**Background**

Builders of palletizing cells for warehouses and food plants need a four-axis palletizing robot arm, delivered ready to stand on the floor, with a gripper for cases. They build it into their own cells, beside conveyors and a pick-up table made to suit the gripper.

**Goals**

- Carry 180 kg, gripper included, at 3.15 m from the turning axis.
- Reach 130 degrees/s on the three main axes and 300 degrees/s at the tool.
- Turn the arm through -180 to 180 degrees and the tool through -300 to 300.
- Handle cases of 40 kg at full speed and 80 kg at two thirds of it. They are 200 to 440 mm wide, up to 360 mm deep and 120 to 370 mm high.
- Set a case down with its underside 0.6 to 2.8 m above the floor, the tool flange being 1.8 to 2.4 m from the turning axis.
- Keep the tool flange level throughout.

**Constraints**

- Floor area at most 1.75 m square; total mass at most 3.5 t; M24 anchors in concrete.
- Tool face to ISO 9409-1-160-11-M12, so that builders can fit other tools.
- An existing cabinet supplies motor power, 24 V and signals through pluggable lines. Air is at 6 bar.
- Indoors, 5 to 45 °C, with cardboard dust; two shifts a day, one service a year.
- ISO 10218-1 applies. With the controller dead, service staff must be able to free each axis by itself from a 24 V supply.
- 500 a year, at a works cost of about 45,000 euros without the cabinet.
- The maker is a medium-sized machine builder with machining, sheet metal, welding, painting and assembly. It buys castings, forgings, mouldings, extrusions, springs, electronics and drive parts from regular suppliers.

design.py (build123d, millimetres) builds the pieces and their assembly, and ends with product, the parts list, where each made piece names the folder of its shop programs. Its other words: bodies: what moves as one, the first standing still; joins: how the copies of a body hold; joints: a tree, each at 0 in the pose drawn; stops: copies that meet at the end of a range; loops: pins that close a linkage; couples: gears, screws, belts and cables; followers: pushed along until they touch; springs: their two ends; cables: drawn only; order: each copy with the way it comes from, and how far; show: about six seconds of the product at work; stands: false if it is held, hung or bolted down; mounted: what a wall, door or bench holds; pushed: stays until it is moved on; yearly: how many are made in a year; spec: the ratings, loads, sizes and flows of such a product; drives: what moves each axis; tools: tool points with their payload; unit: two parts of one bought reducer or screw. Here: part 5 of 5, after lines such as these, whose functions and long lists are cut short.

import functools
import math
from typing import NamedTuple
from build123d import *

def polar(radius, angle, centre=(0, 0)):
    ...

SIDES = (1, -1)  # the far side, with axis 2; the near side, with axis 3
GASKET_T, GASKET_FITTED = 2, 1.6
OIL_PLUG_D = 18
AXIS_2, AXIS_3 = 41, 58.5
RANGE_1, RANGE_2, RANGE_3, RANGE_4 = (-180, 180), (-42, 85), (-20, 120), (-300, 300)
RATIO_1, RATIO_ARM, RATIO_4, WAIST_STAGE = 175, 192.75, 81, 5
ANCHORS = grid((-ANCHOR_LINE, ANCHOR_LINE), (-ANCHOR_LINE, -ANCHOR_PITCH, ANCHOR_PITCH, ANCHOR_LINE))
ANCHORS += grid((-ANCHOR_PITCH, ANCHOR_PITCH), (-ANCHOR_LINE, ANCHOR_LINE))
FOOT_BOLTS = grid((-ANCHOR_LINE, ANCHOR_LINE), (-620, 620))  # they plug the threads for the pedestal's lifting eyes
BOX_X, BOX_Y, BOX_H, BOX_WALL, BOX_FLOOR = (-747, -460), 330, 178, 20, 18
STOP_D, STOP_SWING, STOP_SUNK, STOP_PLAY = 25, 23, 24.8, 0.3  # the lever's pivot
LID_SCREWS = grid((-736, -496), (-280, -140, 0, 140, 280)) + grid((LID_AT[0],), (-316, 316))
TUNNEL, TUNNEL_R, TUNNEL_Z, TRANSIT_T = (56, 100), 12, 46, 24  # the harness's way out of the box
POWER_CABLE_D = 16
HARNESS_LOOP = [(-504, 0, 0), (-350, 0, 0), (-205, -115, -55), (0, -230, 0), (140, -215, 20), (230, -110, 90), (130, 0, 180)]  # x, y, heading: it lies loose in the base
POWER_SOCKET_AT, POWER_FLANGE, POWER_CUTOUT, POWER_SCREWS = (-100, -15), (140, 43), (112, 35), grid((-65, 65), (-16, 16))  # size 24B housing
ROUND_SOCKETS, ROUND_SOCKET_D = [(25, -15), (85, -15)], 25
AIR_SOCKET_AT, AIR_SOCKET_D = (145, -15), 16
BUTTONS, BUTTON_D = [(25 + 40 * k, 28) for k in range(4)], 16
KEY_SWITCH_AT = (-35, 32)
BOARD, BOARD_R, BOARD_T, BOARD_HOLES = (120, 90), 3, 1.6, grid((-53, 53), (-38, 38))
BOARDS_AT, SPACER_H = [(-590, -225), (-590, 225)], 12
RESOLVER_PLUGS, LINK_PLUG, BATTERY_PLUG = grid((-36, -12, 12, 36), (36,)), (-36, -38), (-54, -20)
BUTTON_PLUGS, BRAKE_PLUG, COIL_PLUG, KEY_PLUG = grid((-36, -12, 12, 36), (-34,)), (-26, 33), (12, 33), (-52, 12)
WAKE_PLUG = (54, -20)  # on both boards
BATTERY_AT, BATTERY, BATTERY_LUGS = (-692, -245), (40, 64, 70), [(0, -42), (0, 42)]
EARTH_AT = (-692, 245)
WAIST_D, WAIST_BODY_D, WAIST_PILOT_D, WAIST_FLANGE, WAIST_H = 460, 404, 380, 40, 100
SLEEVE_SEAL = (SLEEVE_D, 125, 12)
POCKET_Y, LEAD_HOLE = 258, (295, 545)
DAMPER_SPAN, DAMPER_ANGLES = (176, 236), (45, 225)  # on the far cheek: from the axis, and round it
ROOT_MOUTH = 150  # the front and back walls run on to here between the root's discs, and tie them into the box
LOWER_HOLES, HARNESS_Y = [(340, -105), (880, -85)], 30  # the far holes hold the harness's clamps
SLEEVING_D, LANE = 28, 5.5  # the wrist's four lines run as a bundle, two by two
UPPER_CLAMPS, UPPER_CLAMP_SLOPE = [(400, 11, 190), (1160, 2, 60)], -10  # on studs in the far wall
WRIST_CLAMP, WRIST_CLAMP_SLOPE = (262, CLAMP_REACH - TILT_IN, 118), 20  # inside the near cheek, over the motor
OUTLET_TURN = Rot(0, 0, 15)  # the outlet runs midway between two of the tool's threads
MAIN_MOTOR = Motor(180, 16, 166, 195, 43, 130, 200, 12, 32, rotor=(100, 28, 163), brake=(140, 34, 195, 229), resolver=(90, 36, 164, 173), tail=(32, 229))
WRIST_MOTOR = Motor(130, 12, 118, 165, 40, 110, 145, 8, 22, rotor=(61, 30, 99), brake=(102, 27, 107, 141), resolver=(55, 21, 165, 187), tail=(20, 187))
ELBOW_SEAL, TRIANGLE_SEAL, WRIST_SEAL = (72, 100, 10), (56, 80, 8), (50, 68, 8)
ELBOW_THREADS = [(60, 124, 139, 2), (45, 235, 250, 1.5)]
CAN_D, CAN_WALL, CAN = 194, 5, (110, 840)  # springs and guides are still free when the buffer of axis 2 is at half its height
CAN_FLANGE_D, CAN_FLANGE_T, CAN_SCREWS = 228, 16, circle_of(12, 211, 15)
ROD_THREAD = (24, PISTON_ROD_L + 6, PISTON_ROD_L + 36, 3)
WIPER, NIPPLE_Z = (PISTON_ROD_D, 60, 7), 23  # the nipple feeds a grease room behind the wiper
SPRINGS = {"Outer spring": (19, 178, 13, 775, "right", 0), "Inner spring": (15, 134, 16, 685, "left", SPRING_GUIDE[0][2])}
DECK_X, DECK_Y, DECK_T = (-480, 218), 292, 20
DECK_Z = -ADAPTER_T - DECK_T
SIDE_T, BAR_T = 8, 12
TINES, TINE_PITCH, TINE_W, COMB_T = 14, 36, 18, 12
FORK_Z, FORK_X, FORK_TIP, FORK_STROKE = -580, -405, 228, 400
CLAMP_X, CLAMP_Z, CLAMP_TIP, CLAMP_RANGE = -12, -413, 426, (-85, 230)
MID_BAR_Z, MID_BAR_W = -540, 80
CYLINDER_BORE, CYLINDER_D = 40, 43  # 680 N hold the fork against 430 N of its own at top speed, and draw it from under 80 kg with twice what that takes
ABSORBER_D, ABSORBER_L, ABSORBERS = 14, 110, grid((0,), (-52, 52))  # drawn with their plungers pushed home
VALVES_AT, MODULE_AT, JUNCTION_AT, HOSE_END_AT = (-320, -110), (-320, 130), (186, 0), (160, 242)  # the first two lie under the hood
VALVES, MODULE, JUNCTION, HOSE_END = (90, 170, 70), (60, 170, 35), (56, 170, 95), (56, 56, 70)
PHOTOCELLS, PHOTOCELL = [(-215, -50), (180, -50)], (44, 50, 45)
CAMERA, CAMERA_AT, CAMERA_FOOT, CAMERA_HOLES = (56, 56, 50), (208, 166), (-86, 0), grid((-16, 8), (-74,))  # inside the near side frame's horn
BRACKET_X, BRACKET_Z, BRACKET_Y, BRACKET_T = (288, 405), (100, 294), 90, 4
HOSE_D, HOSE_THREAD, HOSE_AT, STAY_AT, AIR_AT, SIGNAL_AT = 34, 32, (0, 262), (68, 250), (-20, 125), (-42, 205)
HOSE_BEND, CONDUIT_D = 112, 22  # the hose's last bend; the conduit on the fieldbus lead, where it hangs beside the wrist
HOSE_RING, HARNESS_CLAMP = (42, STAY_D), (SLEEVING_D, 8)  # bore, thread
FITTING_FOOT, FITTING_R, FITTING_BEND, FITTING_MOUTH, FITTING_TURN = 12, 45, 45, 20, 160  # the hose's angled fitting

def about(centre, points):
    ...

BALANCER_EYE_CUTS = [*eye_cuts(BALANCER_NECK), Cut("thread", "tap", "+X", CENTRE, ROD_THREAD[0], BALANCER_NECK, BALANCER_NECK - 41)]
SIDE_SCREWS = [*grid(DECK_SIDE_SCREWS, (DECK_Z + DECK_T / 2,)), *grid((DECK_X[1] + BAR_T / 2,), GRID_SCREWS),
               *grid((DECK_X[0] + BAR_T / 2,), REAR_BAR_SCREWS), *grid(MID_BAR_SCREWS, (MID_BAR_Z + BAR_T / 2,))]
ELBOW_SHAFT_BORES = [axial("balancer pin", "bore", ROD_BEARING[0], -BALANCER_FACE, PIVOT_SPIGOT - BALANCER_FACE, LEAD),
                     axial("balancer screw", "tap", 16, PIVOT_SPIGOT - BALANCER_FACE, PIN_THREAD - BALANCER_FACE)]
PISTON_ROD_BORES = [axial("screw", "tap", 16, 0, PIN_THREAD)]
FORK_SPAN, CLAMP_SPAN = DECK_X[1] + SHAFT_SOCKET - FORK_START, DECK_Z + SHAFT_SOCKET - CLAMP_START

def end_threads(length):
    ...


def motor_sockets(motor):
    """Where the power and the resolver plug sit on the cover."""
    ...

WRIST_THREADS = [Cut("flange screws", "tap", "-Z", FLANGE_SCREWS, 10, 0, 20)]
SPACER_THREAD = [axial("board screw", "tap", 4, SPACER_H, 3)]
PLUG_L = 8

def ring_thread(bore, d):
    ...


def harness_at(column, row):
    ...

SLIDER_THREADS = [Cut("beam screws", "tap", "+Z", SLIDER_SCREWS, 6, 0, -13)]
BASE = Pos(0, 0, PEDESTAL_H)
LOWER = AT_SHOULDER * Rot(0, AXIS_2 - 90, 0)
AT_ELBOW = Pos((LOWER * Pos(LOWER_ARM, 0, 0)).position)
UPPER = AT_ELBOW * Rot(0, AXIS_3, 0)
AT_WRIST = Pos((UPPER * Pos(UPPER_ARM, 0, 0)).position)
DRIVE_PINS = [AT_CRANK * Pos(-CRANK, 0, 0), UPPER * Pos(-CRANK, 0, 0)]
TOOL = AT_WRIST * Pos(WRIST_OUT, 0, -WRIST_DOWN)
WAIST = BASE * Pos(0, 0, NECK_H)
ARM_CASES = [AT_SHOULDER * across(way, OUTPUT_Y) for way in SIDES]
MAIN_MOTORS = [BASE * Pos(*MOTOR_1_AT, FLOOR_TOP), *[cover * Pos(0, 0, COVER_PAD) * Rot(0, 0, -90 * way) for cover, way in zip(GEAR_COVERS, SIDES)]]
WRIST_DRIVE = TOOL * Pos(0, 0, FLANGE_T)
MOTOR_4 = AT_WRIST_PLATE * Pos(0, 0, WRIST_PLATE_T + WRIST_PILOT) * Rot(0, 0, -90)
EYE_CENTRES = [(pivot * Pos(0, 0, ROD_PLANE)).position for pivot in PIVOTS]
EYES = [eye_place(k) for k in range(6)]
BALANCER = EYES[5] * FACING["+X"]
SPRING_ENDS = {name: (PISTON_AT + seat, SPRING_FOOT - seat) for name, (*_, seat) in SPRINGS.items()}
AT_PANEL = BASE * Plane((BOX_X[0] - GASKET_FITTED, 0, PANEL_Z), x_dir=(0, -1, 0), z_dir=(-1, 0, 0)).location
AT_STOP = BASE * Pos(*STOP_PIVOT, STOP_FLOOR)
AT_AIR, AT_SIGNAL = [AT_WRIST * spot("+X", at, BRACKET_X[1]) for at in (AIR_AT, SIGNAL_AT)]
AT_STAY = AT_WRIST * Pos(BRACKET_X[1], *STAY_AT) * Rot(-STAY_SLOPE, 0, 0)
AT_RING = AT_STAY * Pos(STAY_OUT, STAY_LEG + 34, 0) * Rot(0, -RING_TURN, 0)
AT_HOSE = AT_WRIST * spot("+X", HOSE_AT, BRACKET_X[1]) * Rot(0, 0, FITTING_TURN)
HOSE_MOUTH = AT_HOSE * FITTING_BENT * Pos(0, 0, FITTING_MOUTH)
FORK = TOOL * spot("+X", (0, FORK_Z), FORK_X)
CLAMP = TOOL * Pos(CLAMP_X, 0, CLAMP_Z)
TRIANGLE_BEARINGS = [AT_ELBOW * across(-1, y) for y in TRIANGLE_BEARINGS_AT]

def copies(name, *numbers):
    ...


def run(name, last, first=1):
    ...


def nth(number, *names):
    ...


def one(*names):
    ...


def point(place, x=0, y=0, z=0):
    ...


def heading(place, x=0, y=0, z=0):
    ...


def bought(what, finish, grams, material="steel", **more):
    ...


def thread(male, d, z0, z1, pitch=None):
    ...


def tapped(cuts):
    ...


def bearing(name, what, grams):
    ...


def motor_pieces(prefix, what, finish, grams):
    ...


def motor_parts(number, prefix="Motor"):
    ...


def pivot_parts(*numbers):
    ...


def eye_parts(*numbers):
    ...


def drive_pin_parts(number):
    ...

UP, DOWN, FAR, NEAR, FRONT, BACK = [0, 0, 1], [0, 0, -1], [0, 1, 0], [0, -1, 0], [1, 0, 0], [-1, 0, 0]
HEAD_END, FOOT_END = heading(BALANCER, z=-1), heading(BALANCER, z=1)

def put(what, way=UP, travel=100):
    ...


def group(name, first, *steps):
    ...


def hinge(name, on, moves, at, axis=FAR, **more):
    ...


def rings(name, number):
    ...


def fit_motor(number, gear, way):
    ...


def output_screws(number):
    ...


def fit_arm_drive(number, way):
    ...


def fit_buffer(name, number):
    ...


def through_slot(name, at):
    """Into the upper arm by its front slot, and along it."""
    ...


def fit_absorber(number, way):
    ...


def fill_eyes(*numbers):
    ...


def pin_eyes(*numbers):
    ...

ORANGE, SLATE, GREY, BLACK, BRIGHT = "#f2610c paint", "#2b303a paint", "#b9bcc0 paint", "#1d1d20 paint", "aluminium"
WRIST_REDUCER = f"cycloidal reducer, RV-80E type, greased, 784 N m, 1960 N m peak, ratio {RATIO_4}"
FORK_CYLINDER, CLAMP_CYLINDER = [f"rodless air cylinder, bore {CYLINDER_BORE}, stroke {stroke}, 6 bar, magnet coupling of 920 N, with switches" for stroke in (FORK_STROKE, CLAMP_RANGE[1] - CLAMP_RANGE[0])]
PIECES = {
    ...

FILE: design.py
    "Wrist reducer case": bought(WRIST_REDUCER, ORANGE, 4400), "Wrist reducer carrier": bought(WRIST_REDUCER, "steel", 7200, threads=tapped(WRIST_THREADS)),

    "Wrist main bearing": bought(WRIST_REDUCER, "steel", 600), "Wrist lip seal": bought(WRIST_REDUCER, "black rubber", 80, "rubber NBR"), "Wrist input gear": bought(WRIST_REDUCER, "steel", 300),
    **motor_pieces("Motor", "AC servo motor 400 V 5.5 kW, 35 N m at 28 A, 87 N m peak at 70 A, to 4500 rpm, with resolver, thermistor and 24 V brake of 70 N m", ORANGE, 31500),
    **motor_pieces("Wrist motor", "AC servo motor 400 V 1.8 kW, 8 N m, 22 N m peak, to 4500 rpm, with resolver, thermistor and 24 V brake of 12 N m", BLACK, 10000),
    **bearing("Rod bearing", "sealed maintenance-free spherical plain bearing GE40-UK-2RS, 40x62x28", 320),
    **bearing("Drive bearing", "sealed spherical roller bearing BS2-2210-2RS, 50x90x28", 700),
    **bearing("Crank bearing", "ball bearing 6220-2RS C4, 100x180x34", 3200),
    **bearing("Centre bearing", "sealed ball bearing 61824-2RS, 120x150x16, greased for life, to 2400 rpm", 650),  # it lies above the oil, as does the sleeve's seal, which is packed with grease
    **bearing("Elbow bearing", "tapered roller bearing 33112, 60x100x30", 920),  # the tapered pairs are packed with grease between their seals
    **bearing("Triangle bearing", "tapered roller bearing 32010, 50x80x20", 380),
    **bearing("Wrist bearing", "tapered roller bearing 32008, 40x68x19", 280),
    **{name: bought("radial lip seal DIN 3760 {}x{}x{}".format(*size), "black rubber", grams, "rubber NBR")
       for name, size, grams in (("Sleeve lip seal", SLEEVE_SEAL, 90), ("Elbow seal", ELBOW_SEAL, 60), ("Triangle seal", TRIANGLE_SEAL, 35), ("Wrist pivot seal", WRIST_SEAL, 22))},
    "Rod wiper": bought("press-in rod wiper {}x{}x{}".format(*WIPER), "black rubber", 12, "rubber NBR"),
    "Eye circlip": bought("circlip DIN 472 62x2", "blackened steel", 12, "spring steel", flexible=True),
    "Drive circlip": bought("circlip DIN 472 90x3", "blackened steel", 36, "spring steel", flexible=True),
    "Pivot cap": bought("press-in blanking cap 26", ORANGE, 2, "PA6"),
    "Preload shim": bought("shim ring DIN 988 40x50x1", "steel", 5), "Fork shim": bought("shim ring DIN 988 50x63x1", "steel", 9),
    "Triangle shim": bought("shim ring DIN 988 50x62x1", "steel", 8), "Drive shim": bought("shim ring DIN 988 60x75x1", "steel", 12),
    "Elbow nut": bought("self-locking nut KMK12, M60x2", "blackened steel", 180, threads=[thread(False, 60, 0, 11, 2)]),
    "Triangle nut": bought("self-locking nut GUK M45x1.5 with nylon insert", "zinc steel", 140, threads=[thread(False, 45, 0, 12, 1.5)]),  # a socket turns it from the hub's mouth
    "Oil plug": bought("screw plug DIN 908 M18x1.5 with sealing ring", ORANGE, 32, threads=[thread(True, OIL_PLUG_D, 0, -12)]),
    "Drain plug": bought("taper plug DIN 906 M18x1.5", ORANGE, 15, threads=[thread(True, OIL_PLUG_D, 0, -10)]),
    "Grease nipple": bought("grease nipple DIN 71412 A M6", "zinc steel", 3, threads=[thread(True, 6, 0, -5.5)]),
    "Breather": bought("breather plug M12 with sintered filter", "brass", 15, "brass", threads=[thread(True, 12, 0, -10)]),
    "Cable grommet": bought("split cable grommet 58x102 for ten cables, with strain relief", "black rubber", 150, "rubber EPDM"),
    "Harness post": bought("spacer sleeve 16x8.4x30", "zinc steel", 34),
    "Harness clamp": bought(f"hinged cable clamp {SLEEVING_D} with liner, M8", "black plastic", 35, "PA6", threads=tapped(ring_thread(*HARNESS_CLAMP))),
    "Piston guide ring": bought("piston guide strip 15x1.5, cut for bore 184, filled PTFE", "#6b5a3c plastic", 35, "PTFE", flexible=True),
    "Stop lever screw": bought("shoulder screw ISO 7379 25x50, M20", "blackened steel", 370, threads=[thread(True, 20, 0, -27)]),
    "Damper": bought("polyurethane block buffer 60x80x90, 92 Shore A, bonded to a steel plate", "black plastic", 790, "polyurethane"),
    "Bumper": bought("polyurethane buffer 40x60 with an M8 stud", "black plastic", 110, "polyurethane", threads=[thread(True, 8, 0, -12)]),
    "Crank buffer": bought("polyurethane block buffer 50x80x90, 92 Shore A, bonded to a steel plate", "black plastic", 650, "polyurethane"),
    "Power socket": bought("bulkhead connector size 24B, IP65, keyed, 9 poles 690 V 70 A, 3 poles 500 V 16 A, 12 poles 24 V 10 A and earth", GREY, 350, "aluminium"),
    "Socket gasket": bought("flange gasket size 24B", "black rubber", 5, "rubber NBR"),
    "Signal socket": bought("round panel socket M25, IP67, keyed, 12 poles 60 V 7 A", "nickel", 70, "brass", threads=[thread(True, ROUND_SOCKET_D, 0, -12, 1.5)]),
    "Socket seal": bought("flat gasket 25x33x2", "black rubber", 1, "rubber NBR"), "Panel seal": bought("flat gasket 16x24x2", "black rubber", 1, "rubber NBR"),
    "Socket nut": bought("panel nut M25x1.5", "nickel", 10, "brass", threads=[thread(False, ROUND_SOCKET_D, 0, 4, 1.5)]),
    "Air coupling": bought("bulkhead air coupling M16, IP67, 10 bar", "nickel", 50, "brass", threads=[thread(True, AIR_SOCKET_D, 0, -12, 1)]),
    "Brake button": bought("push button switch 16 mm, IP67, 24 V 3 A", "stainless steel", 20, threads=[thread(True, BUTTON_D, 0, -12, 1)]),
    "Key switch": bought("key switch 16 mm, IP67, 24 V 5 A", "stainless steel", 35, threads=[thread(True, BUTTON_D, 0, -12, 1)]),
    "Panel nut": bought("panel nut M16x1", "nickel", 5, "brass", threads=[thread(False, BUTTON_D, 0, 4, 1)]),
    "Board spacer": bought("hexagon spacer M4x12, male and female", "nickel", 4, "brass", threads=[thread(True, 4, 0, -6), *tapped(SPACER_THREAD)]),
    "Battery": bought("battery pack 14.4 V 3.6 Ah with protection, thermistor and keyed plug", "black plastic", 150, "ABS"),
    "Hose fitting": bought("conduit elbow fitting M32, 45 degrees, in which the conduit swivels", "black plastic", 90, "PA6", threads=[thread(True, HOSE_THREAD, 0, -12, 1.5)]),
    "Hose nut": bought("panel nut M32x1.5", "nickel", 15, "brass", threads=[thread(False, HOSE_THREAD, 0, 5, 1.5)]),
    "Hose ring": bought("conduit guide ring 42, M12", "black plastic", 55, "PA6", threads=tapped(ring_thread(*HOSE_RING))),
    "Hose socket": bought("conduit socket with keyed plug", "black plastic", 250, "PA6"),
    "Fork cylinder": bought(FORK_CYLINDER, "stainless steel", 1900, threads=tapped(end_threads(FORK_SPAN))),
    "Fork slider": bought(FORK_CYLINDER, BRIGHT, 1100, threads=tapped(SLIDER_THREADS)),
    "Clamp cylinder": bought(CLAMP_CYLINDER, "stainless steel", 1600, threads=tapped(end_threads(CLAMP_SPAN))),
    "Clamp slider": bought(CLAMP_CYLINDER, BRIGHT, 1100, threads=tapped(SLIDER_THREADS)),
    "Linear bush": bought("self-aligning linear ball bushing 20x32x45, ten rows, C 4000 N, C0 4400 N", "steel", 70),
    "Slider screw": bought("shoulder screw ISO 7379 8x30, M6", "blackened steel", 19, threads=[thread(True, 6, 0, -11)]),
    "Shock absorber": bought("hydraulic shock absorber M14x1.5 with fixed stop, stroke 16, 20 J a stroke", "blackened steel", 95, threads=[thread(True, ABSORBER_D, 0, -ABSORBER_L)]),
    "Absorber nut": bought("lock nut M14x1.5", "blackened steel", 8, threads=[thread(False, ABSORBER_D, 0, 6)]),
    "Cover knob": bought("knurled knob 40 with a stud M8x10", "nickel", 40, "aluminium", threads=[thread(True, 8, 0, -10)]),
    "Valve block": bought("valve terminal, two 5/3 valves 24 V 2 W, with pilot check valves that lock both slides, a regulator for the clamp and a pressure switch", BRIGHT, 1700, "aluminium"),
    "Input module": bought("fieldbus input and output module 24 V 2 A, IP67", "black plastic", 400, "PA6"),
    "Sensor junction box": bought("sensor junction box 24 V, IP67", "#dcdcda plastic", 450, "PC"),
    "Photocell": bought("photoelectric sensor 24 V 40 mA", "#3c69b4 plastic", 110, "ABS"),
    "Camera": bought("camera sensor 24 V 0.2 A, IP67", "black plastic", 220, "ABS"),
}
PIECES["Elbow shaft"]["threads"] = [thread(True, *sizes) for sizes in ELBOW_THREADS] + tapped(ELBOW_SHAFT_BORES[1:])
PIECES["Piston rod"]["threads"] = [thread(True, *ROD_THREAD), *tapped(PISTON_ROD_BORES)]
PIECES["Balancer eye"]["threads"] = tapped(BALANCER_EYE_CUTS[-1:])

BODIES = {
    "base": one("Base"),
    "stop lever": one("Stop lever"),
    "frame": [*one("Frame", "Waist reducer carrier", "Waist gear bearing", "Stop pin", "Stop pin washer", "Stop pin screw", "Sleeve lip seal", "Centre bearing outer", "Harness plate"), "Cable grommet-2",
              *run("Harness post", 2), *run("Harness screw", 2), *run("Frame screw", 14), *run("Damper", 2), *run("Damper screw", 4),
              *run("Arm reducer case", 2), *run("Arm main bearing", 4), *run("Arm lip seal", 2), *run("Arm case screw", 32), *run("Cover seal", 2),
              *run("Gear cover", 2), *run("Cover screw", 32), *run("Oil plug", 5), *run("Motor seal", 3), *run("Motor screw", 12),
              *motor_parts(1), *motor_parts(2), *motor_parts(3), *pivot_parts(1, 5)],
    "centre gear": one("Waist centre gear", "Centre bearing inner"),
    "rotor 1": one("Motor rotor", "Waist input gear"),
    "rotor 2": ["Motor rotor-2", "Arm input gear-1"],
    "rotor 3": ["Motor rotor-3", "Arm input gear-2"],
    "lower arm": [*one("Lower arm", "Arm reducer carrier", "Crank bearing outer", "Elbow shaft", "Elbow sleeve", "Elbow nut", "Triangle spacer", "Triangle shim", "Triangle nut"),
                  *output_screws(1), *run("Bumper", 2), *run("Harness clamp", 2), *run("Clamp post", 2),
                  *run("Elbow bearing inner", 2), *run("Triangle bearing inner", 2), *pivot_parts(6)],
    "crank": [*one("Crank", "Crank bearing inner"), "Arm reducer carrier-2", *run("Crank buffer", 2), *run("Damper screw", 8, 5), *output_screws(2), *drive_pin_parts(1)],
    "drive rod": ["Drive rod-1", *run("Drive bearing outer", 2), *run("Drive circlip", 2), *run("Thrust washer", 4)],
    "upper arm": ["Upper arm-1", *run("Elbow bearing outer", 2), *run("Wrist bearing outer", 2), *run("Elbow seal", 2), *run("Wrist pivot seal", 2), *drive_pin_parts(2),
                  *run("Harness clamp", 4, 3), *run("Clamp stud", 2)],
    "triangle": [*one("Triangle", "Triangle cap", "Triangle seal"), *run("Triangle bearing outer", 2), *pivot_parts(2, 3)],
    "lower rod": ["Lower rod-1", *copies("Rod eye", 1, 2), *eye_parts(1, 2)],
    "upper rod": ["Upper rod-1", *copies("Rod eye", 3, 4), *eye_parts(3, 4)],
    "balancer": [*one("Balancer can", "Can flange", "Can head", "Eye bolt", "Can foot", "Guide bush", "Rod wiper", "Grease nipple", *SPRINGS), *run("Can screw", len(CAN_SCREWS)),
                 *run("Guide bush screw", 4), *run("Breather", 2), *nth(2, "Spring guide", "Balancer eye"), *eye_parts(6)],
    "balancer rod": [*one("Piston rod", "Piston", "Piston guide ring", "Piston screw", "Spring guide", "Balancer eye"), *eye_parts(5)],
    "wrist": [*one("Tilt housing", "Wrist pin", "Wrist sleeve", "Wrist pin screw", "Wrist reducer case", "Wrist lip seal", "Wrist plate", "Wrist motor seal",
                   "Hose bracket", "Hose fitting", "Hose nut", "Hose stay", "Hose ring", "Wrist spacer", "Preload shim", "Fork shim", "Grease plug"),
              "Air coupling-2", "Panel nut-7", "Signal socket-3", "Socket nut-3", "Harness clamp-5", "Clamp stud-3", *run("Wrist bearing inner", 2), *run("Wrist main bearing", 2),
              *run("Wrist case screw", 12), *run("Wrist motor screw", 4), *run("Bracket screw", 2), *run("Stay nut", 2), *motor_parts(1, "Wrist motor"), *pivot_parts(4)],
    "rotor 4": one("Wrist motor rotor", "Wrist input gear"),
    "gripper": [*one("Tool flange", "Wrist reducer carrier", "Adapter", "Tool dowel", "Deck", "Stripper grid", "Rear bar", "Middle bar", "Fork cylinder", "Clamp cylinder",
                     "Valve block", "Input module", "Sensor junction box", "Hose socket", "Hood"), *run("Flange screw", 8), *run("Tool screw", 6), *run("Adapter screw", 4),
                *run("Side frame", 2), *run("Side screw", 2 * len(SIDE_SCREWS)), *run("Grid screw", 4), *run("Guide screw", 12), *run("Fork guide", 2), *run("Clamp guide", 2),
                *run("Photocell", 2), *run("Box screw", 12), *run("Hood end", 2), *run("Hood screw", 4), *run("Tool washer", 6), *run("Adapter washer", 4), *run("Deck dowel", 2),
                "Grease plug-2", "Camera-1", *run("Camera screw", 2), *run("Guide cover", 2), *run("Skid rail", 2), *run("Trim screw", 10), *run("Cover knob", 2)],
    "fork": [*run("Fork beam", 2), *one("Fork comb", "Fork slider"), *run("Slider screw", 4), *run("Linear bush", 4), *run("Fork screw", 8), *run("Shock absorber", 2), *run("Absorber nut", 2)],
    "clamp": [*one("Clamp beam", "Clamp comb", "Clamp slider"), *run("Slider screw", 8, 5), *run("Linear bush", 8, 5), *run("Bush housing", 2), *run("Bush screw", 8), *run("Comb screw", 4),
              *run("Shock absorber", 4, 3), *run("Absorber nut", 4, 3), *run("Clamp pad", TINES)],
}

JOINS = [
    *[[name, "Foot plate-1", "weld"] for name in run("Sill", 4)],  # all welds are MAG fillets, but the hood's, which are TIG
    *[[f"Sill-{k}", f"Sill-{k % 4 + 1}", "weld"] for k in range(1, 5)],  # butt welds along the mitres
    *[[f"Anchor sleeve-{k}", f"Sill-{sill}", "weld"] for k, sill in enumerate((4, 4, 4, 4, 2, 2, 2, 2, 1, 3, 1, 3), 1)],
    *[[wall, plate, "weld"] for wall in run("Side wall", 2) + run("End wall", 2) for plate in one("Foot plate", "Top plate")],
    *[[end, side, "weld"] for end in run("End wall", 2) for side in run("Side wall", 2)],
    *[[f"Rod eye-{k}", rod, "weld"] for k, rod in enumerate(one("Lower rod", "Lower rod", "Upper rod", "Upper rod"), 1)],  # on a jig with a pin in each bore
    ["Can flange-1", "Balancer can-1", "weld"], ["Can foot-1", "Balancer can-1", "weld"],
    *[[end, "Hood-1", "weld"] for end in run("Hood end", 2)],
    *[[pad, "Clamp comb-1", "glue"] for pad in run("Clamp pad", TINES)],
    *[[f"Rod bearing outer-{k}", eye, "press"] for k, eye in enumerate(run("Rod eye", 4) + run("Balancer eye", 2), 1)],
    *[[ring, seat, "press"] for name, seat in (("Drive", "Drive rod-1"), ("Elbow", "Upper arm-1"), ("Wrist", "Upper arm-1"), ("Triangle", "Triangle-1")) for ring in run(f"{name} bearing outer", 2)],
    ["Crank bearing outer-1", "Lower arm-1", "press"], ["Crank bearing inner-1", "Crank-1", "press"], ["Triangle cap-1", "Triangle-1", "press"],
    ["Cable sleeve-1", "Base-1", "press"], ["Elbow shaft-1", "Lower arm-1", "press"], ["Tool dowel-1", "Adapter-1", "press"],
    ["Centre bearing inner-1", "Waist centre gear-1", "press"],
    ["Spring guide-1", "Piston-1", "press"], ["Spring guide-2", "Can foot-1", "press"], ["Rod wiper-1", "Guide bush-1", "press"], ["Triangle seal-1", "Triangle-1", "press"],
    *[[name, seat, "press"] for piece, seat in (("Elbow seal", "Upper arm-1"), ("Wrist pivot seal", "Upper arm-1"), ("Base dowel", "Top plate-1"), ("Deck dowel", "Deck-1")) for name in run(piece, 2)],
    *[[*nth(k, "Pivot cap", "Pivot pin"), "press"] for k in range(1, 7)],
    ["Sleeve lip seal-1", "Frame-1", "press"], ["Cable grommet-1", "Base-1", "press"], ["Cable grommet-2", "Harness plate-1", "press"],
    *[[*BODIES[f"rotor {k}"][::-1], "press"] for k in (1, 2, 3, 4)],  # each input gear is keyed, and kept on by a screw in the shaft's end
    *[[f"Linear bush-{k}", beam_copy, "press"] for k, beam_copy in enumerate(copies("Fork beam", 1, 1, 2, 2) + copies("Clamp beam", 1, 1) + run("Bush housing", 2), 1)],
]

# The controller also keeps 20 to 160 degrees between the arms, so axes 2 and 3 reach their ends only with the other one following
# The ranges are the bare robot's: with this gripper, the cell's limits on axes 2 and 3 are a few degrees narrower
JOINTS = [
    hinge("axis 1", "base", "frame", point(WAIST, z=50), UP, range=RANGE_1),
    hinge("axis 2", "frame", "lower arm", point(ARM_CASES[0], z=60), range=[end - AXIS_2 for end in RANGE_2], after={"axis 3": sum(RANGE_2) / 2 - AXIS_3}),
    hinge("axis 3", "frame", "crank", point(ARM_CASES[1], z=60), range=[end - AXIS_3 for end in RANGE_3], after={"axis 2": sum(RANGE_3) / 2 - AXIS_2}),
    hinge("elbow", "lower arm", "upper arm", point(AT_ELBOW)),
    hinge("crank pin", "crank", "drive rod", point(DRIVE_PINS[0])),
    hinge("triangle pivot", "lower arm", "triangle", point(TRIANGLE_BEARINGS[0])),
    hinge("lower rod pivot", "frame", "lower rod", EYE_CENTRES[0]),
    hinge("upper rod pivot", "triangle", "upper rod", EYE_CENTRES[2]),
    hinge("wrist pivot", "upper arm", "wrist", point(AT_WRIST)),
    hinge("axis 4", "wrist", "gripper", point(WRIST_DRIVE, z=40), UP, range=RANGE_4),
    hinge("balancer pivot", "lower arm", "balancer", EYE_CENTRES[5]),
    {"name": "balancer stroke", "type": "slide", "on": "balancer", "moves": "balancer rod", "at": point(BALANCER, z=CAN[1]), "axis": heading(BALANCER, z=1)},
    hinge("stop lever", "base", "stop lever", point(AT_STOP, z=10), UP, range=[-STOP_SWING, STOP_SWING]),  # it gives way, so that axis 1 has a whole turn
    hinge("centre gear", "frame", "centre gear", point(WAIST, z=WAIST_H), UP),
    *[hinge(f"motor {k}", "frame", f"rotor {k}", point(place, z=10), FAR if k > 1 else UP) for k, place in enumerate(MAIN_MOTORS, 1)],
    hinge("motor 4", "wrist", "rotor 4", point(MOTOR_4, z=10), UP),
    {"name": "fork", "type": "slide", "on": "gripper", "moves": "fork", "at": point(FORK), "axis": FRONT, "range": [0, FORK_STROKE]},
    {"name": "clamp", "type": "slide", "on": "gripper", "moves": "clamp", "at": point(CLAMP), "axis": UP, "range": CLAMP_RANGE},
]

ORDER = [
    {"put": ["Sill-1"]}, put("Sill-2"), put("Sill-3"), put("Sill-4"), put(run("Anchor sleeve", len(ANCHORS))), put("Foot plate-1"), put(run("End wall", 2)),
    put("Side wall-1", NEAR, 300), put("Side wall-2", FAR, 300), put("Top plate-1"), put(run("Foot bolt", len(FOOT_BOLTS))),
    put(run("Base dowel", 2)), put("Base-1"), put(run("Base washer", 8)), put(run("Base bolt", 8), UP, 150), put("Drain plug-1", FAR),
    put("Stop lever-1"), put("Stop lever screw-1"),
    put(run("Board spacer", 8), UP, 200), put(one("Measurement board", "Brake board"), UP, 200), put(run("Board screw", 8), UP, 200),
    put(one("Battery", "Earth washer"), UP, 200), put([*run("Battery screw", 2), "Earth screw-1"], UP, 200),
    {"put": ["Cable grommet-1"], "path": [[-60, 0, 0], [0, 0, 200]]},
    group("panel", "Connector plate-1", put(["Socket gasket-1", *run("Socket seal", 2), *run("Panel seal", 6)], BACK),
          put(["Power socket-1", "Air coupling-1", "Key switch-1", *run("Signal socket", 2), *run("Brake button", 4)], BACK),
          put(run("Socket screw", 4), BACK), put(run("Socket nut", 2) + run("Panel nut", 6), FRONT), put("Button guard-1", BACK), put(run("Guard screw", 2), BACK)),
    put("Panel gasket-1", BACK), put("@panel", BACK), put(run("Panel screw", 6), BACK),
    put("Cable sleeve-1"), put([*one("Waist reducer case", "Waist reducer carrier", "Waist lip seal", "Waist centre gear", "Waist gear bearing"), *run("Waist main bearing", 2)], UP, 250),
    put(run("Waist case screw", 20), UP, 150), put(rings("Centre bearing", 1)),
    group("frame", "Frame-1", put("Sleeve lip seal-1", DOWN), *fit_buffer("Damper-1", 1), *fit_buffer("Damper-2", 2)),
    put("@frame", UP, 300), put(run("Frame screw", 14)), *fit_motor(1, "Waist input gear-1", UP), put("Oil plug-5"),
    put("Stop pin-1", UP, 250), put("Stop pin washer-1"), put("Stop pin screw-1"),
    put(run("Harness post", 2)), put("Harness plate-1"), put(run("Harness screw", 2)), put("Cable grommet-2"),
    group("lower arm", "Lower arm-1", put(run("Bumper", 2), heading(LOWER, z=1)), put(run("Clamp post", 2), FAR),
          *[{"put": [f"Harness clamp-{k}"], "path": [[0, -20, 0], [600 * value for value in heading(LOWER, x=way)]]} for k, way in ((1, -1), (2, 1))],
          put(rings("Crank bearing", 1), NEAR), put("Crank-1", NEAR, 250), *fit_buffer("Crank buffer-1", 3), *fit_buffer("Crank buffer-2", 4)),
    put("@lower arm", heading(Rot(0, -DAMPER_ANGLES[0], 0), z=1), 700), *fit_arm_drive(1, FAR), *fit_arm_drive(2, NEAR),
    group("upper arm", "Upper arm-1", put(rings("Elbow bearing", 1), FAR), put(rings("Elbow bearing", 2), NEAR),
          put(rings("Wrist bearing", 2), NEAR), put("Wrist spacer-1", FAR, 150), put("Preload shim-1", FAR), put(rings("Wrist bearing", 1), FAR),
          put(one("Elbow seal", "Wrist pivot seal"), FAR), put(nth(2, "Elbow seal", "Wrist pivot seal"), NEAR),
          *[through_slot(f"Harness clamp-{k}", at) for k, at in enumerate(UPPER_CLAMPS, 3)], put(run("Clamp stud", 2), FAR)),
    put("@upper arm", heading(LOWER, x=1), 400), put("Elbow shaft-1", FAR, 400), put("Elbow sleeve-1", NEAR, 200), put("Elbow nut-1", NEAR, 150),
    group("drive rod", "Drive rod-1", put(rings("Drive bearing", 1), NEAR), put(rings("Drive bearing", 2), NEAR), put(run("Drive circlip", 2), NEAR),
          *[put(copies(name, first, first + 2), way) for name in ("Thrust washer", "Thrust collar") for first, way in ((1, FAR), (2, NEAR))]),
    put("@drive rod", heading(UPPER, x=-1), 200), put(run("Drive pin", 2), FAR, 150), put(run("Drive shim", 2), NEAR), put(run("Drive sleeve", 2), NEAR), put(run("Drive pin screw", 2), NEAR),
    group("triangle", "Triangle-1", put(rings("Triangle bearing", 1), FAR), put("Triangle seal-1", FAR), put("Triangle spacer-1", NEAR, 200), put("Triangle shim-1", NEAR, 150),
          put(rings("Triangle bearing", 2), NEAR, 150)),
    put("@triangle", NEAR, 200), put("Triangle nut-1", NEAR, 150), put("Triangle cap-1", NEAR),
    group("wrist drive", motor_parts(1, "Wrist motor") + one("Wrist motor rotor"), put("Wrist motor seal-1", DOWN), put("Wrist input gear-1", DOWN), put("Wrist plate-1", DOWN),
          put(run("Wrist motor screw", 4), UP, 250), put([*one("Wrist reducer case", "Wrist reducer carrier", "Wrist lip seal"), *run("Wrist main bearing", 2)], DOWN)),
    group("hose bracket", "Hose bracket-1", put(["Hose fitting-1", "Air coupling-2", "Signal socket-3"], FRONT), put(["Hose nut-1", "Panel nut-7", "Socket nut-3"], BACK)),
    group("hose stay", "Hose stay-1", put("Stay nut-1", BACK), put("Hose ring-1", heading(AT_STAY, y=1))),
    group("wrist", "Tilt housing-1", put("Clamp stud-3", FAR), put("Harness clamp-5", FAR),
          put("@wrist drive", DOWN, 300), put(run("Wrist case screw", 12), DOWN, 150), put("Tool flange-1", DOWN), put(run("Flange screw", 8), DOWN),
          put("@hose bracket", FAR, 200), put(run("Bracket screw", 2), FAR, 200), put("@hose stay", FRONT), put("Stay nut-2", BACK), put("Grease plug-1", FAR), put("Grease plug-2", heading(OUTLET_TURN, x=-1))),
    put("@wrist", DOWN, 500), put("Wrist pin-1", NEAR, 250), put("Fork shim-1", FAR), put("Wrist sleeve-1", FAR), put("Wrist pin screw-1", FAR),
    group("lower rod", "Lower rod-1", put("Rod eye-1", heading(EYES[0], x=-1)), put("Rod eye-2", heading(EYES[1], x=-1)), *fill_eyes(1, 2)),
    put("@lower rod", NEAR), *pin_eyes(1, 2),
    group("upper rod", "Upper rod-1", put("Rod eye-3", heading(EYES[2], x=-1)), put("Rod eye-4", heading(EYES[3], x=-1)), *fill_eyes(3, 4)),
    put("@upper rod", heading(UPPER, z=1), 200), *pin_eyes(3, 4),
    group("piston rod", "Piston rod-1", put("Balancer eye-1", FOOT_END)),
    group("can head", "Can head-1", put("Balancer eye-2", HEAD_END), put("Eye bolt-1", FOOT_END)),
    group("piston", "Piston-1", put("Piston guide ring-1", HEAD_END), put("Spring guide-1", FOOT_END)),
    group("guide bush", "Guide bush-1", put("Rod wiper-1", FOOT_END), put("Grease nipple-1", heading(BALANCER, x=1))),
    # A press holds the greased springs down while the piston and the head are screwed on
    group("balancer", "Balancer can-1", put("Can flange-1", HEAD_END), put("Can foot-1", FOOT_END), put("@guide bush", FOOT_END), put(run("Guide bush screw", 4), FOOT_END),
          put("@piston rod", FOOT_END, 660), *[put(name, HEAD_END, 760) for name in ("Spring guide-2", *one(*SPRINGS), "@piston", "Piston screw-1", "@can head")],
          put(run("Can screw", len(CAN_SCREWS)), HEAD_END), *fill_eyes(5, 6)),
    put("@balancer", FAR, 300), *pin_eyes(5, 6), put(run("Breather", 2), HEAD_END, 40),
    put("Lid gasket-1"), put("Box lid-1"), put(run("Lid screw", len(LID_SCREWS)), UP, 60),
    group("adapter", "Adapter-1", put("Tool dowel-1")), put("@adapter", DOWN), put(run("Tool washer", 6), DOWN), put(run("Tool screw", 6), DOWN),
    group("clamp", "Clamp beam-1", put(run("Linear bush", 6, 5)), put(run("Bush housing", 2)), put(run("Bush screw", 8)), put(run("Linear bush", 8, 7)), *fit_absorber(3, DOWN), *fit_absorber(4, UP),
          put(one("Clamp cylinder", "Clamp slider"), UP, 250), put(run("Slider screw", 8, 5), DOWN, 200),
          put("Clamp comb-1", DOWN, 200), put(run("Comb screw", 4), DOWN), put(run("Clamp pad", TINES), DOWN),
          put(run("Clamp guide", 2), UP, 300), put("Middle bar-1", DOWN), put(run("Guide screw", 6, 4), DOWN)),
    group("front beam", "Fork beam-2", put(run("Linear bush", 4, 3), FRONT), *fit_absorber(2, FRONT)),
    group("fork", "Fork beam-1", put(run("Linear bush", 2), FRONT), *fit_absorber(1, BACK), put(one("Fork cylinder", "Fork slider"), FRONT, 200), put(run("Slider screw", 4), BACK),
          put("Fork comb-1", DOWN), put("@front beam", FRONT, 520), put(run("Fork screw", 8), DOWN),
          put(run("Fork guide", 2), FRONT, 300), put("Rear bar-1", BACK), put(run("Guide screw", 12, 10), BACK)),
    group("hood", "Hood-1", put("Hood end-1", FAR), put("Hood end-2", NEAR)),
    group("gripper", "Deck-1", put("@clamp", DOWN), put(run("Guide screw", 3)), put("Stripper grid-1", FRONT, 300), put(run("Grid screw", 4), FRONT),
          put("@fork", BACK), put(run("Guide screw", 9, 7), FRONT), put("Side frame-1", FAR), put(run("Side screw", len(SIDE_SCREWS)), FAR),
          put("Side frame-2", NEAR), put(run("Side screw", 2 * len(SIDE_SCREWS), len(SIDE_SCREWS) + 1), NEAR),
          put(one("Guide cover", "Skid rail"), FAR), put([*run("Trim screw", 5), "Cover knob-1"], FAR),
          put(nth(2, "Guide cover", "Skid rail"), NEAR), put([*run("Trim screw", 10, 6), "Cover knob-2"], NEAR),
          put(one("Valve block", "Input module", "Sensor junction box", "Hose socket"), UP, 200), put(run("Box screw", 8), UP, 200),
          put(run("Photocell", 2), FRONT), put(run("Box screw", 12, 9), FRONT), put("Camera-1"), put(run("Camera screw", 2), FAR), put(run("Deck dowel", 2)),
          put("@hood", UP, 250), put(run("Hood screw", 2), FAR), put(run("Hood screw", 4, 3), NEAR)),
    put("@gripper", DOWN, 300), put(run("Adapter washer", 4), UP, 60), put(run("Adapter screw", 4), UP, 60),
]


def way_point(body, place, at, way):
    return [body, point(place, *at), heading(place, *way)]


def through_waist(start, column, row):
    """From the connector box along the tunnel, half round the base and up the sleeve, in five columns and two rows: 1.5 m between the grommets takes the twist of axis 1."""
    x, y = harness_at(column, row)
    loop = [way_point("base", BASE * Pos(u, v, TUNNEL_Z) * Rot(0, 0, turn), (0, -y, x), FRONT) for u, v, turn in HARNESS_LOOP]
    return [*start, *loop, way_point("base", BASE, (x, y, 190), UP), way_point("frame", BASE, (x, y, 416), UP), way_point("frame", BASE, (x, y, 448), UP)]


def from_panel(at, back):
    return [way_point("base", AT_PANEL, (*at, GASKET_FITTED - back), DOWN)]


def on_board(board, at, way=UP):
    return [way_point("base", BASE * Pos(*BOARDS_AT[board], BOX_FLOOR + SPACER_H + BOARD_T), (*at, 0), way)]


def from_board(plug):
    x, y = about(BOARDS_AT[0], RESOLVER_PLUGS)[plug]
    return [*on_board(0, RESOLVER_PLUGS[plug]), way_point("base", BASE, (x, y + 60, 80 + 10 * plug), FAR)]


def to_motor(body, place, motor, socket):
    return [way_point(body, place * motor_sockets(motor)[socket], (0, 0, PLUG_L), DOWN)]


def to_waist_motor(socket):
    return [way_point("frame", BASE, (-110, 30 - 25 * socket, 505 + 22 * socket), BACK), way_point("frame", BASE, (-250 - 30 * socket, 105, 560), (0, 1, 0.7)),
            *to_motor("frame", MAIN_MOTORS[0], MAIN_MOTOR, socket)]


def to_shoulder_motor(way, socket):
    x = LEAD_HOLE[0] + way * (20 * socket - 10)
    return [way_point("frame", BASE, (120, way * (165 - 20 * socket), 550), (1, 0.6 * way, 0)), way_point("frame", BASE, (x, way * 250, LEAD_HOLE[1]), (0, way, 0)),
            way_point("frame", BASE, (x, way * 305, LEAD_HOLE[1]), (0, way, 0)), way_point("frame", BASE, (x, way * 440, 482), (0, way, 0)),
            way_point("frame", BASE, (x + 5, way * 532, 600), UP), *to_motor("frame", MAIN_MOTORS[1 + SIDES.index(way)], MAIN_MOTOR, socket)]


def in_bundle(body, place, lane, *points):
    """One lane of the bundle, which passes points (x, y, z, slope)."""
    return [way_point(body, place * Pos(*at) * Rot(0, -slope, 0), (0, LANE * lane[0], LANE * lane[1]), FRONT) for *at, slope in points]


def over_elbow(lane=(0, 0)):
    """From clamp to clamp in a braided sleeving: 955 mm, of which the opened elbow takes 890; the rest stands as a loop in the upper arm's hump."""
    x, z = LOWER_HOLES[1]
    return [*in_bundle("lower arm", LOWER, lane, (x, HARNESS_Y, z, 0), (1237, 18, -83, 4)),
            *in_bundle("upper arm", UPPER, lane, (46, 11, 152, 82), (156, 11, 261, 7), (*UPPER_CLAMPS[0], UPPER_CLAMP_SLOPE))]


def along_arms(*lane):
    """Through both hollow arms. Between the last two clamps 525 mm hang in the wrist's fork, of which the raised arm takes 480."""
    x, z = LOWER_HOLES[0]
    return [*in_bundle("frame", BASE, lane, (175, 0, 690, 45)), *in_bundle("lower arm", LOWER, lane, (ROOT_MOUTH, 12, -72, -13), (x, HARNESS_Y, z, 0)), *over_elbow(lane),
            *in_bundle("upper arm", UPPER, lane, (*UPPER_CLAMPS[1], UPPER_CLAMP_SLOPE), (1278, 0, 59, 12)),
            *in_bundle("wrist", AT_WRIST, lane, (70, -5, 8, -68), (122, -12, -34, 0), (175, -20, 24, 85), (196, -26, 86, 48), (*WRIST_CLAMP, WRIST_CLAMP_SLOPE))]


def in_conduit():
    return [way_point("wrist", AT_SIGNAL, (3, -11, 14), (0.3, -1, -0.15)), *on_wrist(((392, -155, 124), (-0.3, -0.55, -1)), ((331, -203, -66), (-0.45, 0, -1)))]


def through_hose(*start):
    """It is 1.8 m long and slides in its ring; with bends of three diameters, either end of axis 4 takes 1.68 m."""
    middle = (HOSE_END_AT[0] - HOSE_BEND, HOSE_END_AT[1] - 16)
    return [*start, way_point("wrist", HOSE_MOUTH, (0, 0, 0), UP),
            *on_wrist(((512, 59, 349), (0.46, 1, 0.62)), ((592, 269, 305), (0.45, 1, -0.95)), ((627, 347, 130), (-0.27, 0.13, -1)), ((560, 351, 46), (-1, -0.06, -0.5))),
            way_point("wrist", AT_RING, (0, 0, 0), BACK), *on_wrist(((356, 346, -16), (-1, 0.4, -0.7))),
            *on_gripper(((-35, 437, 115), (-1, 0.2, -0.68)), ((-146, 393, 59), (-0.9, -1, -0.22)), ((-176, 259, 47), (0.26, -1, 0)), ((-100, 162, 50), (1, -0.62, 0))),
            *on_gripper(*[((*polar(HOSE_BEND, angle, middle), z), (*polar(1, angle + 90), -0.07)) for angle, z in ((-90, 45), (-62, 41), (-34, 37), (-6, 33))])]


def into_hose(lane):
    return through_hose(way_point("wrist", AT_HOSE, (0, LANE * lane, -BRACKET_T - 8), UP), way_point("wrist", AT_HOSE, (0, LANE * lane, FITTING_FOOT), UP))


def to_bulkhead(place):
    return [way_point("wrist", place, (0, 0, -BRACKET_T - 20), UP)]


def cable(d, finish, *legs):
    return {"d": d, "finish": finish, "through": [way for leg in legs for way in leg]}


def on_wrist(*points):
    return [way_point("wrist", AT_WRIST, at, way) for at, way in points]


def on_gripper(*points):
    return [way_point("gripper", TOOL, at, way) for at, way in points]

# Rails, all from the cabinet, which holds their fuses and the drivers, and whose two-channel stop circuit cuts the first two and so drops the brakes:
#   400 V three-phase from a driver for each motor, by the power socket: motors 1 to 3 take 28 A, 70 A for a second (4 x 6 + 2 x 1 mm2), motor 4 takes 5 A, 14 A peak (4 x 1.5 + 2 x 0.5 mm2)
#   24 V 4 A that frees all brakes, by the power socket to the brake board; each coil takes 1 A by the thin pair of its motor's cable, which leaves it behind the socket for the board
#   24 V 4 A for service, which no stop cuts, by the power socket and the key switch to the four guarded buttons; each frees one brake, and the key also wakes the measurement board
#   24 V 0.3 A and the serial link, by signal socket 1 to the measurement board, which feeds and reads four resolvers and thermistors; 14.4 V battery for the turn counts
#   24 V 2 A and the fieldbus, by signal sockets 2 and 3 and the hose to the gripper's module: two valves, four cylinder switches, pressure switch, camera
#   air at 6 bar, by the couplings in base and wrist and the hose to the valve block; earth from the power socket to its own screw in the base, and by a core to each motor
CABLES = [
    cable(POWER_CABLE_D, "black rubber", through_waist(from_panel((POWER_SOCKET_AT[0] + 32, -22), 16), 2, 1), to_waist_motor(0)),
    cable(POWER_CABLE_D, ORANGE, through_waist(from_panel((POWER_SOCKET_AT[0] + 12, -10), 16), 2, 0), to_shoulder_motor(1, 0)),
    cable(POWER_CABLE_D, ORANGE, through_waist(from_panel((POWER_SOCKET_AT[0] - 32, -15), 16), -2, 0), to_shoulder_motor(-1, 0)),
    cable(10, "black rubber", through_waist(from_panel((POWER_SOCKET_AT[0] - 10, -15), 16), 0, 0), along_arms(1, -1),
          on_wrist(((328, 36, 162), FAR), ((297, 122, 104), (-0.33, 0, -1))), to_motor("wrist", MOTOR_4, WRIST_MOTOR, 1)),
    cable(7, "black rubber", through_waist(from_board(0), 1, 1), to_waist_motor(1)),
    cable(7, ORANGE, through_waist(from_board(1), 1, 0), to_shoulder_motor(1, 1)),
    cable(7, ORANGE, through_waist(from_board(2), -1, 0), to_shoulder_motor(-1, 1)),
    cable(7, "black rubber", through_waist(from_board(3), 0, 1), along_arms(1, 1),
          on_wrist(((300, 24, 148), FAR), ((262, 112, 98), (-0.37, 0, -1))), to_motor("wrist", MOTOR_4, WRIST_MOTOR, 0)),
    cable(10, "black rubber", through_waist(from_panel(ROUND_SOCKETS[1], 20), -1, 1), along_arms(-1, 1), to_bulkhead(AT_SIGNAL)),
    cable(10, "#aebfe0 plastic", through_waist(from_panel(AIR_SOCKET_AT, 20), -2, 1), along_arms(-1, -1), to_bulkhead(AT_AIR)),
    cable(10, "black rubber", in_conduit(), on_wrist(((317, -183, -98), (-0.24, 1, -0.53)), ((317, -143, -98), (0.24, 1, 0.53)), ((331, -123, -66), (0.45, 0, 1)), ((372, -102, 32), (0.3, 0.6, 1)),
                                                     ((367, -20, 92), (-0.2, 1, 0.7)), ((346, 2, 170), (-0.2, -0.1, 1)), ((351, -7, 238), (0.5, 0, 1))), into_hose(1)),
    cable(10, "#aebfe0 plastic", [way_point("wrist", AT_AIR, (7, -2, 14), (1, -0.4, 0))],
          on_wrist(((388, -98, -16), (-0.5, -0.55, -1)), ((345, -125, -85), (-0.8, 0, -1)), ((323, -145, -112), (-0.36, -1, -0.45)), ((323, -185, -112), (0.36, -1, 0.45)), ((345, -205, -85), (0.8, 0, 1)),
                   ((405, -96, 58), (-0.05, 1, 0.4)), ((361, 16, 140), (-0.42, 0.29, 1)), ((351, 9, 235), (0.54, -0.04, 1))), into_hose(-1)),
    cable(HOSE_D, "black rubber", through_hose()),
    cable(CONDUIT_D, "black rubber", in_conduit()),
    cable(SLEEVING_D, "black plastic", over_elbow()),
    cable(6, "black rubber", from_panel(ROUND_SOCKETS[0], 20), on_board(0, LINK_PLUG, DOWN)),
    cable(4, "black rubber", [way_point("base", BASE, (*BATTERY_AT, BOX_FLOOR + BATTERY[2]), UP), way_point("base", BASE, (-668, BATTERY_AT[1], 115), FRONT)], on_board(0, BATTERY_PLUG, DOWN)),
    cable(8, "black rubber", from_panel((POWER_SOCKET_AT[0] - 48, -5), 16), on_board(1, BRAKE_PLUG, DOWN)),
    cable(8, "black rubber", from_panel((POWER_SOCKET_AT[0] + 46, -5), 16), [way_point("base", BASE, (-640, 150, 150), (1, 1, 0))], on_board(1, COIL_PLUG, DOWN)),
    cable(4, "green plastic", from_panel((POWER_SOCKET_AT[0] - 50, -26), 16), [way_point("base", BASE, (*EARTH_AT, BOX_FLOOR + 4), DOWN)]),
    *[cable(3, "black rubber", from_panel(button, 26), [way_point("base", BASE, (-620 + 8 * k, 60, 145), FAR)], on_board(1, plug, DOWN)) for k, (button, plug) in enumerate(zip(BUTTONS, BUTTON_PLUGS))],
    cable(4, "black rubber", from_panel(KEY_SWITCH_AT, 26), [way_point("base", BASE, (-670, 150, 150), FAR)], on_board(1, KEY_PLUG, DOWN)),
    cable(3, "black rubber", on_board(1, WAKE_PLUG), [way_point("base", BASE, (-536, 0, 160), NEAR)], on_board(0, WAKE_PLUG, DOWN)),
    cable(8, "black rubber", on_gripper(((HOSE_END_AT[0] - HOSE_END[0] / 2, 228, -12), BACK), ((-168, 226, -12), BACK), ((-290, 180, -6), BACK))),
    cable(10, "#aebfe0 plastic", on_gripper(((HOSE_END_AT[0] - HOSE_END[0] / 2, 262, -12), BACK), ((-330, 262, -12), BACK), ((-392, 196, 25), (-0.3, -1, 0.3)), ((-418, 13, 40), NEAR), ((-365, -40, 40), FRONT))),
    cable(5, "black rubber", on_gripper(((CAMERA_AT[0], CAMERA[2] - DECK_Y, CAMERA_AT[1]), FAR), ((205, -195, 110), DOWN), ((170, -85, 40), FAR))),
    cable(4, "black rubber", on_gripper(((-350, 120, 0), BACK), ((-420, 120, -40), DOWN), ((-459, 70, -480), DOWN), ((-459, CYLINDER_D / 2, FORK_Z), NEAR))),
    cable(4, "black rubber", on_gripper(((-350, 80, 0), BACK), ((-420, 80, -40), DOWN), ((-330, 80, -75), FRONT), ((-70, 70, -52), FRONT), ((CLAMP_X, CYLINDER_D / 2, DECK_Z - 10), NEAR))),
    cable(6, "black rubber", on_gripper(((-340, 45, 0), NEAR), ((-340, -25, 0), NEAR))),
    cable(6, "black rubber", on_gripper(((-290, 130, -4), FRONT), ((-200, 150, -13), (1, 0.3, 0)), ((-138, 170, -13), (1, 0.3, 0)), ((-112, 196, -13), (1, 1.1, 0)), ((-60, 208, -13), FRONT), ((60, 206, -13), FRONT), ((135, 170, -10), (1, -1, 0.1)), ((172, 85, 10), NEAR))),
    *[cable(5, "black rubber", on_gripper(((204, math.copysign(85, y), 30), (0, y, 0)), ((255, y, z + PHOTOCELL[0] / 2), DOWN))) for y, z in PHOTOCELLS],
    cable(8, "#d9dde2 plastic", on_gripper(((-365, -60, 20), BACK), ((-420, -60, -40), DOWN), ((-400, -130, -280), DOWN), ((-459, 0, FORK_Z + CYLINDER_D / 2), DOWN))),
    cable(8, "#d9dde2 plastic", on_gripper(((-275, -100, 0), (1, 0, -0.2)), ((-200, -100, -5), FRONT), ((-150, -100, -43), (0.13, 0, -1)), ((-60, -80, -80), FRONT), ((120, 0, -66), FRONT), ((205, 0, -160), DOWN), ((205, 0, FORK_Z + CYLINDER_D / 2), DOWN))),
    cable(8, "#d9dde2 plastic", on_gripper(((-275, -135, 0), (1, 0, -0.2)), ((-200, -135, -8), FRONT), ((-150, -135, -55), DOWN), ((-130, -50, -110), FAR), ((CLAMP_X - CYLINDER_D / 2, 0, DECK_Z - 10), FRONT))),
    cable(8, "#d9dde2 plastic", on_gripper(((-275, -170, 0), (1, 0, -0.2)), ((-200, -170, -8), FRONT), ((-150, -170, -55), DOWN), ((-190, -230, -330), DOWN), ((CLAMP_X - CYLINDER_D / 2, 0, MID_BAR_Z + BAR_T + 9), FRONT))),
]

product = {
    "name": "Four-axis palletizing robot on a pedestal, with a case gripper",
    "yearly": 500,
    "pieces": PIECES,
    "bodies": BODIES,
    "joins": JOINS,
    "joints": JOINTS,
    "loops": [{"between": ["drive rod", "upper arm"], "at": point(DRIVE_PINS[1]), "axis": FAR},
              {"between": ["lower rod", "triangle"], "at": list(EYE_CENTRES[1]), "axis": FAR},
              {"between": ["upper rod", "wrist"], "at": list(EYE_CENTRES[3]), "axis": FAR},
              {"between": ["balancer rod", "frame"], "at": list(EYE_CENTRES[4]), "axis": FAR}],
    "couples": [{"follows": "centre gear", "drive": "axis 1", "ratio": -RATIO_1 / WAIST_STAGE, "between": one("Waist centre gear", "Waist reducer carrier"), "unit": True},
                {"follows": "motor 1", "drive": "centre gear", "ratio": -WAIST_STAGE, "between": one("Waist input gear", "Waist centre gear"), "unit": True},
                *[{"follows": f"motor {k + 1}", "drive": f"axis {k + 1}", "ratio": RATIO_ARM, "between": nth(k, "Arm input gear", "Arm reducer carrier"), "unit": True} for k in (1, 2)],
                {"follows": "motor 4", "drive": "axis 4", "ratio": RATIO_4, "between": one("Wrist input gear", "Wrist reducer carrier"), "unit": True}],
    "stops": [{"joint": "stop lever", "at": way * STOP_SWING, "between": one("Stop lever", "Base")} for way in SIDES]
             + [{"joint": joint, "at": end, "between": [f"Shock absorber-{k}", f"{anvil}-1"]} for k, (joint, end, anvil) in enumerate(
                 (("fork", 0, "Rear bar"), ("fork", FORK_STROKE, "Stripper grid"), ("clamp", CLAMP_RANGE[0], "Middle bar"), ("clamp", CLAMP_RANGE[1], "Deck")), 1)],
    "followers": [{"joint": "stop lever", "between": one("Stop lever", "Stop pin"), "pushed": True}],
    "springs": [{"copy": f"{name}-1", "from": ["balancer rod", point(BALANCER, z=start)], "to": ["balancer", point(BALANCER, z=end)]} for name, (start, end) in SPRING_ENDS.items()],
    # Torques are the motor's times the ratio at 80% efficiency, or the reducer's rating if that is less; the cylinders' forces are those of their bore at 6 bar.
    # Rated torque holds without pause to 1500 rpm; a loaded lift at top speed lasts under a second and draws on the peak rating.
    "drives": [{"joint": "axis 1", "by": nth(1, "Motor stator", "Motor rotor"), "rated": 3136, "peak": 7840, "speed": 130, "brake": True},
               *[{"joint": f"axis {k}", "by": nth(k, "Motor stator", "Motor rotor"), "rated": 4900, "peak": 12250, "speed": 130, "brake": True} for k in (2, 3)],
               {"joint": "axis 4", "by": one("Wrist motor stator", "Wrist motor rotor"), "rated": 510, "peak": 1400, "speed": 300, "brake": True},
               {"joint": "fork", "by": one("Fork cylinder", "Fork slider"), "rated": 680, "peak": 750, "speed": 500},
               {"joint": "clamp", "by": one("Clamp cylinder", "Clamp slider"), "rated": 680, "peak": 750, "speed": 500}],
    "tools": [{"on": "Tool flange-1", "at": point(TOOL), "payload_kg": 180}],  # the gripper is part of it
    "cables": CABLES,
    "order": ORDER,
    "show": [{"move": {"axis 2": -25, "axis 3": -25, "clamp": 200}, "seconds": 0.9},
             {"move": {"axis 1": 75, "axis 4": 15, "axis 2": -12, "axis 3": -18}, "seconds": 1.2},
             {"move": {"fork": FORK_STROKE}, "seconds": 0.9},
             {"move": {"clamp": 60}, "seconds": 0.4},
             {"move": {"axis 1": 35, "axis 4": -35, "axis 2": -35, "axis 3": -45}, "seconds": 0.9},
             {"move": {"axis 1": 0, "axis 4": -90, "axis 2": 6, "axis 3": -4}, "seconds": 1.1},
             {"move": {"fork": 0, "clamp": 100}, "seconds": 0.9},
             {"move": {"axis 2": 0, "axis 3": 0, "axis 4": 0, "clamp": 0}, "seconds": 0.7}],
    "stands": False,
    "mounted": ["Foot plate-1", *run("Sill", 4)],  # on twelve anchors that belong to the floor
    "spec": {"grams": (1650 + 1350 + 100) * 1000},
}
